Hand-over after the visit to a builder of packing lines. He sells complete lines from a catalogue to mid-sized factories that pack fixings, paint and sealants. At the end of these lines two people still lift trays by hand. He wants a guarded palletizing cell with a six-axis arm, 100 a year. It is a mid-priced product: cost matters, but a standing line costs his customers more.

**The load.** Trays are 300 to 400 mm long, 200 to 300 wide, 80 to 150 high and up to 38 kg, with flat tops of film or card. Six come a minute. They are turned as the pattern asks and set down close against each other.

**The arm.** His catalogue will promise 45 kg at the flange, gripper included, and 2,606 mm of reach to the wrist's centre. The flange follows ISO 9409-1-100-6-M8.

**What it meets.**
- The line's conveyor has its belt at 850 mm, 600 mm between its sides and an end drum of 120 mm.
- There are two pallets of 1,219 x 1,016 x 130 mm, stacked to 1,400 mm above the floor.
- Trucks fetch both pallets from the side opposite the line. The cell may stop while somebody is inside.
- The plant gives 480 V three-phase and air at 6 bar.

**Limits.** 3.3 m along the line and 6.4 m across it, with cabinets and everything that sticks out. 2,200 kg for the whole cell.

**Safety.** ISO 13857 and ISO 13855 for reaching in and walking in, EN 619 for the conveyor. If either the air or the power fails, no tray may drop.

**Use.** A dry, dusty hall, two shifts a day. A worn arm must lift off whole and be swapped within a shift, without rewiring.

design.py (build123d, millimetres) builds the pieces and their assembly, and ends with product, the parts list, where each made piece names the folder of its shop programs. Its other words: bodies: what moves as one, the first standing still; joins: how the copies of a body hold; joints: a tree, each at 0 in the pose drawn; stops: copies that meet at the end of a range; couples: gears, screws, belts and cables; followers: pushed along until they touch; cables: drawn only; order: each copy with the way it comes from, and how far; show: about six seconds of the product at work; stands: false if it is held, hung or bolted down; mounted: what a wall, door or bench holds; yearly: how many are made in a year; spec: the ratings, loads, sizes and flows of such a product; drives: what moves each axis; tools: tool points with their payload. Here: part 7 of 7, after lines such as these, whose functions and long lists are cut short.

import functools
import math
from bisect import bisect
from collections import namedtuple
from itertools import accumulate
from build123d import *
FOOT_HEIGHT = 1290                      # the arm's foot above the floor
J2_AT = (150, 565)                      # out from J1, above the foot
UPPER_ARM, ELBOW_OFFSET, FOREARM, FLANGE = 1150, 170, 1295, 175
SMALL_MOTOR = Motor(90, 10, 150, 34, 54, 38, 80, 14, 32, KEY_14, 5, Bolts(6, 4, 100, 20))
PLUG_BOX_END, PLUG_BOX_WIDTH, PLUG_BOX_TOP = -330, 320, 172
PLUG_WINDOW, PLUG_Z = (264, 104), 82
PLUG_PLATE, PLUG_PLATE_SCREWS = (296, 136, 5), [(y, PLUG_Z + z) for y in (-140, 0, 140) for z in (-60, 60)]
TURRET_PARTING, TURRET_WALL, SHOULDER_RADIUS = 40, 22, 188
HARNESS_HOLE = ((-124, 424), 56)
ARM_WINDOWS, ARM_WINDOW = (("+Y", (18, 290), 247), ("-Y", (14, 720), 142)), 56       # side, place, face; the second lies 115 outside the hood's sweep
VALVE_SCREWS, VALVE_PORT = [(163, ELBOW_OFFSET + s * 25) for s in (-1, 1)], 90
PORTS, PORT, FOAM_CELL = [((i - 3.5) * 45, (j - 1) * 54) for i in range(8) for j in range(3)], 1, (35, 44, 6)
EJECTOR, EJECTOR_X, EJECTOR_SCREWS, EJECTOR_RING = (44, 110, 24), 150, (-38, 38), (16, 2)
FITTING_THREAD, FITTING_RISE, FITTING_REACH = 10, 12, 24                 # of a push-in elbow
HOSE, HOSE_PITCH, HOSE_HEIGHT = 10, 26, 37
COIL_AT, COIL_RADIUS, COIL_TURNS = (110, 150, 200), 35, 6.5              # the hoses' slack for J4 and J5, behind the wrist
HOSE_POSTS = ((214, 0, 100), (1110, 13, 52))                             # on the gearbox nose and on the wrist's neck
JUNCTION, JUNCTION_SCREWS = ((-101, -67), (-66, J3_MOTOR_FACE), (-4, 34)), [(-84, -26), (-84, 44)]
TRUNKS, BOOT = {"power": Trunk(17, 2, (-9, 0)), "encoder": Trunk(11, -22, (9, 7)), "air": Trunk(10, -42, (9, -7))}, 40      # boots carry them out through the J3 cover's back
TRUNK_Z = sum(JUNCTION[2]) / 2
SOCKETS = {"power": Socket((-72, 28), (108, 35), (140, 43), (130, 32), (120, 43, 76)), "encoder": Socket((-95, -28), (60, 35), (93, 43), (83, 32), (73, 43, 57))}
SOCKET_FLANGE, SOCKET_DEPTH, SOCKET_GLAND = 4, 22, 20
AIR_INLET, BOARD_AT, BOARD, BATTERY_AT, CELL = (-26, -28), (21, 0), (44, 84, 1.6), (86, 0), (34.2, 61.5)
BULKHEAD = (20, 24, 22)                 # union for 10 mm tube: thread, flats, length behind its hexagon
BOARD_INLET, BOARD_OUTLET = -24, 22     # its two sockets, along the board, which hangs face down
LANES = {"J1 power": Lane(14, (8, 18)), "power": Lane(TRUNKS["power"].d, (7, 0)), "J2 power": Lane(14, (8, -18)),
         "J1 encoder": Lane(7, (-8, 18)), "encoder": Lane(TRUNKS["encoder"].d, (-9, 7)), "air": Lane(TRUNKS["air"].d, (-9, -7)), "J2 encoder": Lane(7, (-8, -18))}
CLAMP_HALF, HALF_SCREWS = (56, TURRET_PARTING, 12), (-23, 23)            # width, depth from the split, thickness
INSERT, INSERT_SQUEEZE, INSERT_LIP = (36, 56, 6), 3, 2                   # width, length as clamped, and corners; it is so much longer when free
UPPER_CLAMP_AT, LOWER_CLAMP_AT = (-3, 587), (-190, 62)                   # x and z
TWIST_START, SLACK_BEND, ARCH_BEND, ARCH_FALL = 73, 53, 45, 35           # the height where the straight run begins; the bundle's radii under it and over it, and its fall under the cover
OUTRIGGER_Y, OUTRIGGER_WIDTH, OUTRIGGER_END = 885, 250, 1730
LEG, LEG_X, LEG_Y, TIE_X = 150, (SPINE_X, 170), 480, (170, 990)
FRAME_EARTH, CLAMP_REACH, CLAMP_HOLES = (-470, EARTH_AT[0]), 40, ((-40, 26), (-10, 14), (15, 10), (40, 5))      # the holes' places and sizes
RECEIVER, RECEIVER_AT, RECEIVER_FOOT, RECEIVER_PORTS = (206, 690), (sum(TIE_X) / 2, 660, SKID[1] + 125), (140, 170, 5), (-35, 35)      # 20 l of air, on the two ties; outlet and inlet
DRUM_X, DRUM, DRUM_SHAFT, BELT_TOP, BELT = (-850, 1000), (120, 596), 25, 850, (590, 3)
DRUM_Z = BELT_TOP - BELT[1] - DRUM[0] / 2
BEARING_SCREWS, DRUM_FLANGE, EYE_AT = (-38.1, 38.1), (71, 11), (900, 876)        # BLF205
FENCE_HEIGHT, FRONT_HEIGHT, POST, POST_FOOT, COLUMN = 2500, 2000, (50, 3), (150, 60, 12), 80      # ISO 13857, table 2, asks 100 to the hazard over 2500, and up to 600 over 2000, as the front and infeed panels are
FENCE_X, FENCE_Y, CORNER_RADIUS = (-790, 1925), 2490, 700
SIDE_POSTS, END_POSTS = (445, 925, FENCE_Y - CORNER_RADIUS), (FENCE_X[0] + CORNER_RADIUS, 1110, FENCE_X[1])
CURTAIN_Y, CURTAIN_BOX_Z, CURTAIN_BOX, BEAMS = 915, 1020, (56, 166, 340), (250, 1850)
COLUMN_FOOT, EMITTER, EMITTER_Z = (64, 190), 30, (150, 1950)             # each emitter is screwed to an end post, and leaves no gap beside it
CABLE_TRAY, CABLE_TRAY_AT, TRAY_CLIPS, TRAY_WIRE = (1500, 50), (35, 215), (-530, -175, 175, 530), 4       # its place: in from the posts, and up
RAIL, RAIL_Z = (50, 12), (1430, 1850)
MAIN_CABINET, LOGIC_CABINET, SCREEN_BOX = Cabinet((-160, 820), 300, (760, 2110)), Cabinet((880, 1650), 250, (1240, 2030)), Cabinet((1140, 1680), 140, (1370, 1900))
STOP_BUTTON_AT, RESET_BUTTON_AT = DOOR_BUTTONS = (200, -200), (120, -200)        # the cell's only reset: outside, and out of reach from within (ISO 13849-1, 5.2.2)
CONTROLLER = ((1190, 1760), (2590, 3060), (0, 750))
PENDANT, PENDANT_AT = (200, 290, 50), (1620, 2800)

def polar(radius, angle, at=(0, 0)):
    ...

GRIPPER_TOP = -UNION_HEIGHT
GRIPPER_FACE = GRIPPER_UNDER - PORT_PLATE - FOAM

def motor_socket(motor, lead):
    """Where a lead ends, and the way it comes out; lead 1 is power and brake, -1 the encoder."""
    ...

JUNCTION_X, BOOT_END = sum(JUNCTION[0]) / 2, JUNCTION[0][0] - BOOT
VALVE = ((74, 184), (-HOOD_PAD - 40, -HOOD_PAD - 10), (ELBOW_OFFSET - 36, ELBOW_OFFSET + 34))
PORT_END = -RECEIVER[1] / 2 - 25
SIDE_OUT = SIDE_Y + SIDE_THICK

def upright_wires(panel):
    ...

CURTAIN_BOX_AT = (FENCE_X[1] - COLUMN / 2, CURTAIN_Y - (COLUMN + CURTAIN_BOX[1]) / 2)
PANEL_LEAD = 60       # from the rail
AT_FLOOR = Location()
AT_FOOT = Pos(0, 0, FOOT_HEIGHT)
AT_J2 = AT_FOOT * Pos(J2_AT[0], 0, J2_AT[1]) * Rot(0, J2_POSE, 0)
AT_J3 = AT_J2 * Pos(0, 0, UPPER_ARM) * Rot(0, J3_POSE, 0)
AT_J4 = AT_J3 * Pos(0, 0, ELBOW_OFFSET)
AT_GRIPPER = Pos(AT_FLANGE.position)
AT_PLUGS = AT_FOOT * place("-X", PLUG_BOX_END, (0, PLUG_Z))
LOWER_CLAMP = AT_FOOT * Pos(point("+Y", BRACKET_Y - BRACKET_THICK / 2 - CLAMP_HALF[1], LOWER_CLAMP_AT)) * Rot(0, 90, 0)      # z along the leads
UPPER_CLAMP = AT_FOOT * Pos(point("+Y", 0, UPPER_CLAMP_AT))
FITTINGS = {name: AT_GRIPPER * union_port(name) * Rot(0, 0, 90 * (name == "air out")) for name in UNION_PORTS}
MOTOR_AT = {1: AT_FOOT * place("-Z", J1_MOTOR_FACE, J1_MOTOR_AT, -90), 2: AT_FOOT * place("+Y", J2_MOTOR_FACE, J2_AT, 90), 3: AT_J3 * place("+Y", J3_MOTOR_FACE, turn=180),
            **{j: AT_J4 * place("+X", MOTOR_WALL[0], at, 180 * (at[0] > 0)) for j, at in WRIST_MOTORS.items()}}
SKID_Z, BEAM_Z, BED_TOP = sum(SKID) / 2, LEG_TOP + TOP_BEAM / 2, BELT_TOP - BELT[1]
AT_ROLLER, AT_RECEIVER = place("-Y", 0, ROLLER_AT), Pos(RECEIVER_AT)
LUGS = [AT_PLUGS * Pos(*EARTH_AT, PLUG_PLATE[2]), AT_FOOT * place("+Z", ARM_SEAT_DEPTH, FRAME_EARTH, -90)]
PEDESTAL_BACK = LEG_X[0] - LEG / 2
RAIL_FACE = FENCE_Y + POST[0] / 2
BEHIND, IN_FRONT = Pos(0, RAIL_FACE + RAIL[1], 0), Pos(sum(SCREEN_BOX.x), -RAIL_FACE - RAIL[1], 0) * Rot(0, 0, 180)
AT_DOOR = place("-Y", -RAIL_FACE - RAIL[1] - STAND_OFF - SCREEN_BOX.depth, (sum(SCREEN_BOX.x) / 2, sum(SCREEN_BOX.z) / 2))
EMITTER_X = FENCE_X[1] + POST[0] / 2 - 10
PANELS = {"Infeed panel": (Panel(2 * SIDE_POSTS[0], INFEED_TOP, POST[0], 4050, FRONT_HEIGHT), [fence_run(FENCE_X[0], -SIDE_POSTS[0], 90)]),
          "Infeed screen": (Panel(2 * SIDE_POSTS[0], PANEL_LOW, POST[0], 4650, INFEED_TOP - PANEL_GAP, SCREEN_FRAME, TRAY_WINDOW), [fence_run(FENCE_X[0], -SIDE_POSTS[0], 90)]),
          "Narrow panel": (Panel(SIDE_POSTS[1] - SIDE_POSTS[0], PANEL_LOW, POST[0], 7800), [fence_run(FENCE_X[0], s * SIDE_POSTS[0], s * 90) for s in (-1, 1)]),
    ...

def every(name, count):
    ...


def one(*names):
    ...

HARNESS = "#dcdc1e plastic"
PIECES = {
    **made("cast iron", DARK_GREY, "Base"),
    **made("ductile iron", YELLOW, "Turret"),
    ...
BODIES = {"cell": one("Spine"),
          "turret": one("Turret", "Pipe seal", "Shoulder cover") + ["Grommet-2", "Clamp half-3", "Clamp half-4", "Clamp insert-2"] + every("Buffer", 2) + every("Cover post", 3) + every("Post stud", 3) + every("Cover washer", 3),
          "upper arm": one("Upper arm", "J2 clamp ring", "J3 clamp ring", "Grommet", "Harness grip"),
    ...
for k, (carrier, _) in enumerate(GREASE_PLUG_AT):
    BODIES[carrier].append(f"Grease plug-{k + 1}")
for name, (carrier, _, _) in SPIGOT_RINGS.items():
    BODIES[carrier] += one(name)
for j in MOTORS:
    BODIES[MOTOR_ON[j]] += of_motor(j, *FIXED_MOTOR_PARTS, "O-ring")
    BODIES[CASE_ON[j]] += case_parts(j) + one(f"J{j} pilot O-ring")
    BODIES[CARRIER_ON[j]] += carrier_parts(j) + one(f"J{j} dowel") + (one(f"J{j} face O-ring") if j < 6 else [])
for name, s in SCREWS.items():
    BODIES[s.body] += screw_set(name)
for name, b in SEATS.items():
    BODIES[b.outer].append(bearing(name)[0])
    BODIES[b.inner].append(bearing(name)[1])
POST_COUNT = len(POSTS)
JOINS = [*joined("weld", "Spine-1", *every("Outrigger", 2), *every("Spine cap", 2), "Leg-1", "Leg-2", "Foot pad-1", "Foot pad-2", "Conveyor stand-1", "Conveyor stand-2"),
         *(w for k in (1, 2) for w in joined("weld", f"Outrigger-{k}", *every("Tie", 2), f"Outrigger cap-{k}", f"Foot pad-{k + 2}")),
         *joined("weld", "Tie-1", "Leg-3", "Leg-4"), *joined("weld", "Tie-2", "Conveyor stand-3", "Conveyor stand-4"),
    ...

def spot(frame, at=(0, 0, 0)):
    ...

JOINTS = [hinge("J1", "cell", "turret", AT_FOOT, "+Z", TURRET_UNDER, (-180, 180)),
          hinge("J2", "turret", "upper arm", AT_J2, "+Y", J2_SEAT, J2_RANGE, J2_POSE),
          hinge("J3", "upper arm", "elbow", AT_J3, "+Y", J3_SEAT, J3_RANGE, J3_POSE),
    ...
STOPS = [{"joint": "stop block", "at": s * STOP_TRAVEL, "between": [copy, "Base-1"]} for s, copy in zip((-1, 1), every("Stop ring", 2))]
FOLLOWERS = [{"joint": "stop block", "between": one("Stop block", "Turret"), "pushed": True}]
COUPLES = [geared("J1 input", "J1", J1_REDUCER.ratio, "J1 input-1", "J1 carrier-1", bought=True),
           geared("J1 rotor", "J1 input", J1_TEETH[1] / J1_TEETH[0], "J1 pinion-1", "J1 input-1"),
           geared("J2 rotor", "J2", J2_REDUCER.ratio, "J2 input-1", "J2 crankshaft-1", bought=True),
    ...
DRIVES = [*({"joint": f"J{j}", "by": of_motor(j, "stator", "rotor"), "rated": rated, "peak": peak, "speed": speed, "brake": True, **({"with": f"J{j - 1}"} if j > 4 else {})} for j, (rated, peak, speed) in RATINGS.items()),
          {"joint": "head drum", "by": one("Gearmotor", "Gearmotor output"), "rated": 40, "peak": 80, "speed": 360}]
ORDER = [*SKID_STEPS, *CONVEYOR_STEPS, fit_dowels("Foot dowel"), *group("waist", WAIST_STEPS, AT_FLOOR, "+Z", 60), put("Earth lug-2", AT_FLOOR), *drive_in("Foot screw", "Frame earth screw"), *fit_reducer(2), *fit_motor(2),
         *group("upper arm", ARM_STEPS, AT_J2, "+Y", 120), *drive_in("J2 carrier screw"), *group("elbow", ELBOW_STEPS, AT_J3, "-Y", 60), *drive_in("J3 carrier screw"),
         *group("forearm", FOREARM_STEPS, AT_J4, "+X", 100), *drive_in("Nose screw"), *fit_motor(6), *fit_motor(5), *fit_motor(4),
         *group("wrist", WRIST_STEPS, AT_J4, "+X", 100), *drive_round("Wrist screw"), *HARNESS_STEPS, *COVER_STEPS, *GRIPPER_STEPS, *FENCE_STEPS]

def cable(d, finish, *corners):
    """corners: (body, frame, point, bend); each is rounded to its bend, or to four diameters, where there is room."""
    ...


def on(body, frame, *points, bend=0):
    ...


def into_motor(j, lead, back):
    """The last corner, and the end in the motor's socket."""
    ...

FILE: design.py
def through_waist(name, y, z, ease, down):
    """From the back of a socket or of the air inlet to the lower clamp, straight for the two lengths ease at its ends. It then sags, rises free through the cable pipe to the upper clamp, and arches over to the place down."""
    (d, (a, b)), face = LANES[name], CLAMP_HALF[2] / 2 + INSERT_LIP
    x, slack, arch = PLUG_BOX_END - PLUG_PLATE[2] + (BULKHEAD[2] if name == "air" else SOCKET_DEPTH), SLACK_BEND + a, ARCH_BEND + a
    start, lane = spot(AT_FOOT.inverse() * LOWER_CLAMP, (a, b, face + 20)), (UPPER_CLAMP_AT[0] + a, b)
    run, drop = math.dist(start[:2], lane) - slack, TWIST_START - start[2]
    sag = math.asin(slack / math.hypot(run, drop)) - math.atan2(drop, run)
    fall = math.radians(ARCH_FALL)
    low, high = TWIST_START - slack * math.tan(math.pi / 4 + sag / 2), UPPER_CLAMP_AT[1] + face + 1 + arch * math.tan(math.pi / 4 + fall / 2)
    return [*on("cell", AT_FOOT, (x, y, z), (x + ease[0], y, z)), *on("cell", LOWER_CLAMP, (a, b, -face - ease[1]), (a, b, -face), (a, b, face)), *on("cell", AT_FOOT, start), *on("cell", AT_FOOT, (*lane, low), bend=slack),
            *on("turret", UPPER_CLAMP, (a, b, -face), (a, b, face)), *on("turret", AT_FOOT, (*lane, high), (*down, high - math.dist(lane, down) * math.tan(fall)), bend=arch)]

def trunk(name, way, level):
    """To its boot at the elbow; it comes down to the turret's hole at y = level. From the upper arm's grip it runs free for 950 or more, and needs 830 of that at J3's two ends, with bends of four diameters."""
    (d, side, (a, b)), bend = TRUNKS[name], 4 * TRUNKS["power"].d
    (hx, hz), (_, (ox, oz), _), (_, (ix, iz), _) = HARNESS_HOLE[0], *ARM_WINDOWS
    return cable(d, HARNESS, *through_waist(name, *way), *on("turret", AT_FOOT, (hx - b, level, hz - a), bend=TURRET_PARTING - level),
                 *on("turret", AT_FOOT, (hx - b, 340 + b, hz - a), (J2_AT[0] - 60 + a / 2, 340 + b, J2_AT[1] - 110 - a)),
                 *on("upper arm", AT_J2, (ox + a, 340 + b, 90), (ox + a, 340 + b, oz + b), (ox + a, 186 + b, oz + b), (ix + a, 214 + b, iz + b)),
                 *on("upper arm", AT_J2, (ix + a, 50 + side, iz + b), (-170, side, iz + 10), bend=bend),
                 *on("elbow", AT_J3, (BOOT_END - 86, side, TRUNK_Z - 106), (BOOT_END - 60, side, TRUNK_Z), (BOOT_END, side, TRUNK_Z), bend=bend))


def motor_lead(j, lead, way, *corners, back):
    """To the J1 or J2 motor; way is that through the waist."""
    name = f"J{j} {'power' if lead > 0 else 'encoder'}"
    return cable(LANES[name].d, LEAD_COLOURS[lead], *through_waist(name, *way), *on("turret", AT_FOOT, *corners), *into_motor(j, lead, back))


def wrist_lead(j, lead, x, y):
    end = spot(AT_J3.inverse() * MOTOR_AT[j], motor_socket(SMALL_MOTOR, lead)[0])
    return cable(6, LEAD_COLOURS[lead], *on("elbow", AT_J3, (x, y, JUNCTION[2][1]), (x, y, 50), (-92, end[1], end[2] - 36), (-92, end[1], end[2]), end))


def valve_lead(d, finish, x, z):
    return cable(d, finish, *on("elbow", AT_J3, (x, -40, JUNCTION[2][1]), (x, -44, 80), (x - 4, -62, z), (-40, -88, z), (VALVE_PORT, -88, z), (VALVE_PORT, VALVE[1][1], z)))


def in_fitting(carrier, name, *lengths):
    """On the line of a push-in elbow's mouth, so far out from it."""
    return on(carrier, FITTINGS[name], *((0, FITTING_REACH + v, FITTING_RISE) for v in lengths))


def hose(side, port):
    """From the valve box over the forearm, to the rotary union's stator. It slides in its two guides, and its coil pays out what J4 and J5 take."""
    (x0, y0, z0), (x1, y1, z1), y = *HOSE_POSTS, side * HOSE_PITCH / 2
    x, lead = 158 - 12 * side, 2 * HOSE + 2
    coil = [((*polar(COIL_RADIUS, 90 * k, COIL_AT), COIL_AT[2] - lead * (k + side + 1) / 4), (*polar(COIL_RADIUS, 90 * k + 90), -lead / 2 / math.pi)) for k in range(round(4 * COIL_TURNS) + 1)]
    top, bottom = coil[0][0], coil[-1][0]
    before = cable(HOSE, AIR, *on("elbow", AT_J4, (x, -133, VALVE[2][1] - ELBOW_OFFSET), (x, -133, z0 + HOSE_HEIGHT), (x, y0 + y, z0 + HOSE_HEIGHT), (x0 + 40, y0 + y, z0 + HOSE_HEIGHT)),
                   *on("forearm", AT_J4, (x1 - 60, y1 + y, z1 + HOSE_HEIGHT - 3), (x1 + 120, y1 + y, z1 + HOSE_HEIGHT + 6)), *on("tilt", AT_GRIPPER, (top[0], 50 + y, top[2] + 8 - 3 * side), top))
    after = cable(HOSE, AIR, *on("tilt", AT_GRIPPER, bottom, (bottom[0], bottom[1] - 15, bottom[2] - 1.5)), *in_fitting("tilt", port, 4 * HOSE + 2, 0))
    turns = [["tilt", [round(v, 2) for v in spot(AT_GRIPPER, p)], [round(v, 4) for v in Vector(way).normalized()]] for p, way in coil[1:-1]]
    return {**before, "through": [*before["through"], *turns, *after["through"]]}


def along_floor(d, finish, start, lane, *end):
    """Under the rear fence, and inside it round to the infeed side; lane keeps the cables apart."""
    y, x, corner = FENCE_Y - 175 + lane, FENCE_X[0] + 160 - lane, 330 + 0.6 * lane
    return cable(d, finish, *on("cell", AT_FLOOR, *start, (start[-1][0] - 130, y, d / 2), (x + corner, y, d / 2), (x, y - corner, d / 2), (x, *end[0]), *end[1:]))


def up_the_leg(way, low, *end):
    """From the height low, and along the top beam, through one way of the clamps."""
    offset, x = CLAMP_HOLES[way][0], PEDESTAL_BACK - CLAMP_REACH
    y, z = LEG_Y + offset, BEAM_Z + offset
    return (x, y, low), (x, y, z), (x, end[0][1], z), (x, *end[0][1:]), *end


def to_base(way, finish, start, lane, *end):
    offset, d = CLAMP_HOLES[way]
    return along_floor(d, finish, start, lane, (LEG_Y + offset + 240, d / 2), *up_the_leg(way, 120 + 80 * way, *end))


def gate_lead(k, *end):
    """From the logic cabinet, round the infeed side: no lead crosses a gate."""
    x = 1174 - 8 * k
    return along_floor(6, CABLE, [*under(LOGIC_CABINET, x, 80), (x, FENCE_Y + 50, 3), (x, FENCE_Y - 110, 3)], GATE_LANES[k], *end)


def to_button_box(k, side, *between):
    """Under the skid to the column on the given side."""
    y, (x, end) = OUTRIGGER_Y - 205 - 10 * k, (CURTAIN_BOX_AT[0], side * CURTAIN_BOX_AT[1])
    return gate_lead(k, (y, 3), (x - 100, y, 3), *between, (x, end, 400), (x, end, CURTAIN_BOX_Z))


def to_near_fence(k, leave, *end):
    """Over the conveyor's two leads, round the near corner and along the tray as far as leave."""
    x, y, tray = FENCE_X[0] + 160 - GATE_LANES[k], 175 - FENCE_Y - GATE_LANES[k], IN_TRAY[0] - FENCE_Y - 12 * (k - 2)
    return gate_lead(k, (500, 3), (x, 420, 14), (x, -420, 14), (x, -500, 3), (x, y + 320, 3), (x + 320, y, 3), (150, y, 3), (280, tray, IN_TRAY[1]), (leave, tray, IN_TRAY[1]), *end)


def plug(y, z, length):
    return PLUG_BOX_END - PLUG_PLATE[2] - length, y, FOOT_HEIGHT + z


def from_plant(d, finish, x):
    (_, y, _), _ = start = under(MAIN_CABINET, x, 240)
    return cable(d, finish, *on("cell", AT_FLOOR, start[0], (x, y, d / 2), (x, CONTROLLER[1][1], d / 2)))


def under(box, x, y=100):
    """Down from a cabinet to the floor."""
    return [(x, BEHIND.position.Y + y, box.z[0]), (x, BEHIND.position.Y + y, 60)]


LEAD_COLOURS, CABLE, AIR = {1: "black rubber", -1: "#505050 rubber"}, "#505050 rubber", "#3c8ce6 plastic"
(POWER_Y, POWER_Z), (ENCODER_Y, ENCODER_Z), (AIR_Y, AIR_Z) = ((y, PLUG_Z - down) for y, down in (SOCKETS["power"].at, SOCKETS["encoder"].at, AIR_INLET))
POWER_PLUG, ENCODER_PLUG = (SOCKETS[name].hood[2] + SOCKET_GLAND for name in ("power", "encoder"))
AIR_OUT, AIR_IN = (spot(AT_RECEIVER, (PORT_END, y, 0)) for y in RECEIVER_PORTS)
CONTROLLER_SIDE, DOOR_Y = CONTROLLER[0][0], -RAIL_FACE - RAIL[1] - PANEL_LEAD
STOP_X, STOP_Y, STOP_Z = spot(AT_DOOR, (*STOP_BUTTON_AT, -30))
GATE_LANES, IN_TRAY = (-44, -36, -28, -20), (CABLE_TRAY_AT[0] + CABLE_TRAY[1] / 2, CABLE_TRAY_AT[1] + TRAY_WIRE + 3)
EMITTER_Y, END_WIRES = FENCE_Y - (POST[0] + EMITTER) / 2, [END_POSTS[1] + x for x in upright_wires(PANELS["End panel"][0])]
MESH_X, MESH_Z = min(((a + b) / 2 for a, b in zip(END_WIRES, END_WIRES[1:])), key=lambda x: abs(x - STOP_X)), 310      # the opening by which the operator panel's lead leaves
EARTH, ARM_LUG, FRAME_LUG = "#9ab428 rubber", *(spot(at, (0, 20, 3)) for at in LUGS)
# The glands of the bought cabinets, the plugs on the motors' leads and the harness's ties are left off
# The harness is drawn in from the elbow, and its crimped contacts are then clipped into the base's sockets.
# Supply rails
#   480 V, three phases and earth, 20 A: the plant's feed to the main cabinet's isolator; from its fuses to the controller (15 A) and the gear motor's contactor (1.1 A).
#   Earth: a core of each power cable, and a lead of 6 mm2 from the main cabinet to the screws on the pedestal and the connector plate.
#   200 V servo bus: the controller's transformer and rectifier, behind its two stop contactors.
#   24 V 10 A: the main cabinet's supply, for the safety PLC, touch panel, light curtains. 24 V 8 A: the controller's supply for brakes and valves.
#   5 V 2 A: the controller, for the encoders. 6 V: four D cells, which hold the encoders' counts through the backup board's 250 mA fuse while the supply is off.
#   Air, 6 bar: the plant's feed, the main cabinet's lockout valve, regulator and pressure switch, the receiver behind its non-return valve, the suction valve, one hose, the rotary union, the ejector.
#     The other hose and the union's second way join the chamber to the vacuum switch and the blow-off valve.
# Loads, drivers and cables
#   J1, J2 motors (70 A peak) and brakes (1.3 A): amplifiers 1 and 2 (80 A) and brake outputs; the power cable, the socket's six 70 A poles, then a lead of 4 x 6 + 2 x 0.75 mm2 each.
#   J3 motor (36 A peak, brake 0.9 A): amplifier 3 (40 A) and a brake output; the socket's three 40 A poles, then cores of 2.5 mm2, unbroken through trunk and junction to the motor's plug.
#   J4 to J6 motors (15 A peak, brakes 0.5 A): amplifiers 4 to 6 (20 A) and brake outputs; nine 16 A poles, then cores of 1 mm2, likewise. The six brakes and their two returns take eight more poles.
#   Six encoders: the controller's serial inputs; the encoder cable, two leads, the encoder trunk, the junction, a lead each.
#   Two valves and the vacuum switch: the controller's tool outputs and input; the encoder trunk, the junction and the valve lead.
#   Stop buttons, on the operator panel and at each gate: two channels each in the panel's and the receivers' leads to the safety PLC, which opens the controller's stop contactors and the gear motor's;
#     the brakes then close, and the suction valve stays as it is, so that the ejector goes on holding the load.
#   Pressure switch: a PLC input, in the lead between the cabinets. Under 5.5 bar, by a failure or at the lockout valve, the arm sets its load down within 3 s and picks no more.
#     The receiver's 20 l from 5.5 to 3.5 bar feed the ejector (230 l/min) for 10 s; at 3.5 bar it still draws -0.5 bar with a row of cells open, where 38 kg ask -0.16.
#   Entry buttons: a PLC input each, in the receivers' leads. The arm sets its load down and stops; they can start nothing.
#   Reset button: a safety input; two cores of the operator panel's lead, which go on from the stop button's terminal block. After a curtain has tripped, the cell stays stopped until it is pressed and let go with both curtains clear.
#   Pendant: its own lead to the controller's stop board, with two channels each for its enabling switch and its stop button.
CABLES = [
    from_plant(22, "black rubber", 560), from_plant(12, AIR, 420),
    to_base(0, "black rubber", [(CONTROLLER_SIDE, FENCE_Y + 200, 120), (CONTROLLER_SIDE - 120, FENCE_Y + 200, 120)], 0, plug(POWER_Y, POWER_Z, POWER_PLUG)),
    to_base(1, CABLE, [(CONTROLLER_SIDE, FENCE_Y + 250, 120), (CONTROLLER_SIDE - 170, FENCE_Y + 250, 120)], 26, plug(POWER_Y + 27, ENCODER_Z, 160), plug(ENCODER_Y, ENCODER_Z, 110), plug(ENCODER_Y, ENCODER_Z, ENCODER_PLUG)),
    along_floor(10, AIR, [*under(MAIN_CABINET, 300, 178), (300, FENCE_Y - 233, 60)], -58, (AIR_IN[1], 5), (40, AIR_IN[1], 5), (40, *AIR_IN[1:]), AIR_IN),
    cable(10, AIR, *on("cell", AT_FLOOR, AIR_OUT, (-650, *AIR_OUT[1:]), (-650, LEG_Y + CLAMP_HOLES[2][0], AIR_OUT[2]), *up_the_leg(2, AIR_OUT[2], plug(AIR_Y, AIR_Z, 24)))),
    to_base(3, EARTH, under(MAIN_CABINET, 250, 188), 56, (FRAME_LUG[0] + 40, FRAME_LUG[1] + 50, FRAME_LUG[2]), (FRAME_LUG[0] + 40, *FRAME_LUG[1:]), FRAME_LUG),
    cable(5, EARTH, *on("cell", AT_FLOOR, FRAME_LUG, (ARM_LUG[0], *FRAME_LUG[1:]), ARM_LUG)),
    motor_lead(1, 1, (POWER_Y + 36, POWER_Z, (30, 30), (-140, 18)), (-140, 18, 484), (-51, 18, 484), back=59),
    motor_lead(1, -1, (ENCODER_Y + 13, ENCODER_Z - 12, (15, 58), (-86, 18)), back=59),
    motor_lead(2, 1, (POWER_Y - 30, POWER_Z, (30, 30), (40, -124)), (40, -124, 396), back=76),
    motor_lead(2, -1, (ENCODER_Y - 16, ENCODER_Z - 12, (20, 30), (30, -96)), (30, -96, 380), back=92),
    trunk("power", (POWER_Y + 6, POWER_Z, (30, 30), (-124, -14)), -14),
    trunk("encoder", (ENCODER_Y - 2, ENCODER_Z - 12, (30, 55), (-131, -34)), -34),
    trunk("air", (AIR_Y, AIR_Z, (32, 17), (-82, -30)), -34),
    *(cable(8, LEAD_COLOURS[lead], *on("elbow", AT_J3, (-92, JUNCTION[1][0], z), (-92, -80, z), (-98, -105, lead * 19.5)), *into_motor(3, lead, 25.5)) for lead, z in ((1, 26), (-1, 4))),
    *(wrist_lead(j, lead, x, y) for j, y in ((4, -24), (5, 4), (6, -12)) for lead, x in ((1, -90), (-1, -80))),
    valve_lead(8, AIR, -88, ELBOW_OFFSET + 3), valve_lead(5, CABLE, -78, ELBOW_OFFSET - 5),
    hose(-1, "air in"), hose(1, "sensing"),
    cable(HOSE, AIR, *in_fitting("flange", "air out", 0, 44), *on("flange", AT_GRIPPER, *((EJECTOR_X, EJECTOR[1] / 2 + y, GRIPPER_TOP + EJECTOR[2] / 2) for y in (41, 8)))),
    cable(3, "black rubber", *on("cell", AT_PLUGS, (BATTERY_AT[0], 0, PLUG_PLATE[2] - CELL[1]), (BATTERY_AT[0], 0, -80), (BOARD_AT[0], -BOARD_INLET, -80), (BOARD_AT[0], -BOARD_INLET, -10 - BOARD[2]))),
    cable(5, CABLE, *on("cell", AT_PLUGS, (BOARD_AT[0], -BOARD_OUTLET, -10 - BOARD[2]), (BOARD_AT[0], -BOARD_OUTLET, -50), (AIR_INLET[0], -12, -50), (ENCODER_Y + 22, -18, -50), (ENCODER_Y + 22, -18, PLUG_PLATE[2] - SOCKET_DEPTH))),
    cable(18, "black rubber", *on("cell", AT_FLOOR, *under(MAIN_CABINET, 700, 260)[:1], (700, BEHIND.position.Y + 260, 300), (CONTROLLER_SIDE, BEHIND.position.Y + 260, 300))),
    cable(14, CABLE, *on("cell", AT_FLOOR, (MAIN_CABINET.x[1], FENCE_Y + 150, 1400), (LOGIC_CABINET.x[0], FENCE_Y + 150, 1400))),
    cable(10, CABLE, *on("cell", AT_FLOOR, (1400, FENCE_Y + 200, LOGIC_CABINET.z[0]), (1400, FENCE_Y + 200, CONTROLLER[2][1]))),
    along_floor(10, "black rubber", under(MAIN_CABINET, 200, 198), 78, (-SIDE_OUT - 78, 5), (700, -SIDE_OUT - 78, 5), (700, -SIDE_OUT - 78, DRUM_Z), (DRUM_X[1] - 230, -SIDE_OUT - 78, DRUM_Z)),
    along_floor(5, CABLE, under(LOGIC_CABINET, 1000, 214), 68, (385, 2.5), (EYE_AT[0], 385, 2.5), (EYE_AT[0], 385, EYE_AT[1]), (EYE_AT[0], SIDE_OUT + 50, EYE_AT[1])),
    cable(6, CABLE, *on("cell", AT_FLOOR, (1110, FENCE_Y + 117, LOGIC_CABINET.z[0]), (1110, FENCE_Y + 117, 3), (1830, FENCE_Y + 117, 3), (1830, EMITTER_Y, 40), (EMITTER_X, EMITTER_Y, 40), (EMITTER_X, EMITTER_Y, EMITTER_Z[0]))),
    to_button_box(0, 1, (CURTAIN_BOX_AT[0], CURTAIN_BOX_AT[1] + 30, 60)),
    to_button_box(1, -1, *((FENCE_X[1] - IN_TRAY[0], y, z) for y, z in ((800, 3), (800, IN_TRAY[1]), (-790, IN_TRAY[1])))),
    to_near_fence(2, 1865, (1895, -EMITTER_Y, IN_TRAY[1]), (EMITTER_X - EMITTER / 2, -EMITTER_Y, IN_TRAY[1])),
    to_near_fence(3, MESH_X, (MESH_X, IN_TRAY[0] - FENCE_Y - 12, MESH_Z), (MESH_X, DOOR_Y, MESH_Z), (STOP_X, DOOR_Y, STOP_Z), (STOP_X, STOP_Y, STOP_Z)),
    *(cable(3, CABLE, *on("cell", AT_DOOR, *((x, y + s * 6, z) for (x, y), depths in zip(DOOR_BUTTONS, ((-30, -50), (-50, -30))) for z in depths))) for s in (-1, 1)),
    cable(8, "black rubber", *on("cell", AT_FLOOR, *((x, PENDANT_AT[1] - 100, z) for x, z in ((PENDANT_AT[0] + PENDANT[0] / 2, 775), (CONTROLLER[0][1] + 60, 775), (CONTROLLER[0][1] + 60, 600), (CONTROLLER[0][1], 600)))))]


def reach(j1, j2, j3, j6=0, j4=0):
    """J5 keeps the gripper level."""
    return {"J1": j1, "J2": j2, "J3": j3, "J4": j4, "J5": -j2 - j3, "J6": j6}


SHOW = [{"move": {**reach(0, 15.7, 4.9), "head drum": 180, "transfer roller": 720}, "seconds": 0.6}, {"move": reach(0, 57.3, -6.3), "seconds": 0.5}, {"move": reach(0, 15.7, 4.9), "seconds": 0.6},
        {"move": reach(-75.5, 15.7, 4.9, -75.5), "seconds": 0.9}, {"move": reach(-75.5, 45, -37, -165.5), "seconds": 0.7}, {"move": reach(-75.5, 95.6, -70.2, -165.5), "seconds": 0.8},
        {"move": reach(-90, 45, -37, -135), "seconds": 0.6}, {"move": reach(-90, 0, 0, -90), "seconds": 0.5},
        {"move": {**reach(90, 0, 0, 90, 45), "head drum": 540, "transfer roller": 2160}, "seconds": 1.6}, {"move": reach(0, 0, 0), "seconds": 0.8}]

product = {
    "name": "Palletizing cell with a six-axis arm", "yearly": 100,
    "pieces": PIECES, "bodies": BODIES, "joins": JOINS, "joints": JOINTS, "stops": STOPS, "followers": FOLLOWERS, "couples": COUPLES, "drives": DRIVES, "cables": CABLES, "order": ORDER, "show": SHOW,
    "tools": [{"on": "Foam pad-1", "at": spot(AT_GRIPPER, (0, 0, GRIPPER_FACE)), "payload_kg": 38}],      # 45 at the flange, less the gripper
    # Feet, posts and columns are anchored to the floor, and their anchors are left off; the controller and the pallet only stand on it
    "stands": False, "mounted": every("Levelling foot", 4) + every("Post foot", POST_COUNT) + every("Curtain column", 2) + one("Controller", "Pallet"),
    "spec": {"grams": 2025000, "volts": 480, "watts": 3500, "mates": [["Tool flange-1", "PCD 100"]],
             "flows": [{"of": "air", "bar": 0.7, "in": spot(AT_GRIPPER, (*PORTS[-1], GRIPPER_FACE + 5)), "out": spot(AT_GRIPPER, (EJECTOR_X, 0, GRIPPER_TOP + 5)), "bore": PORT}]}}
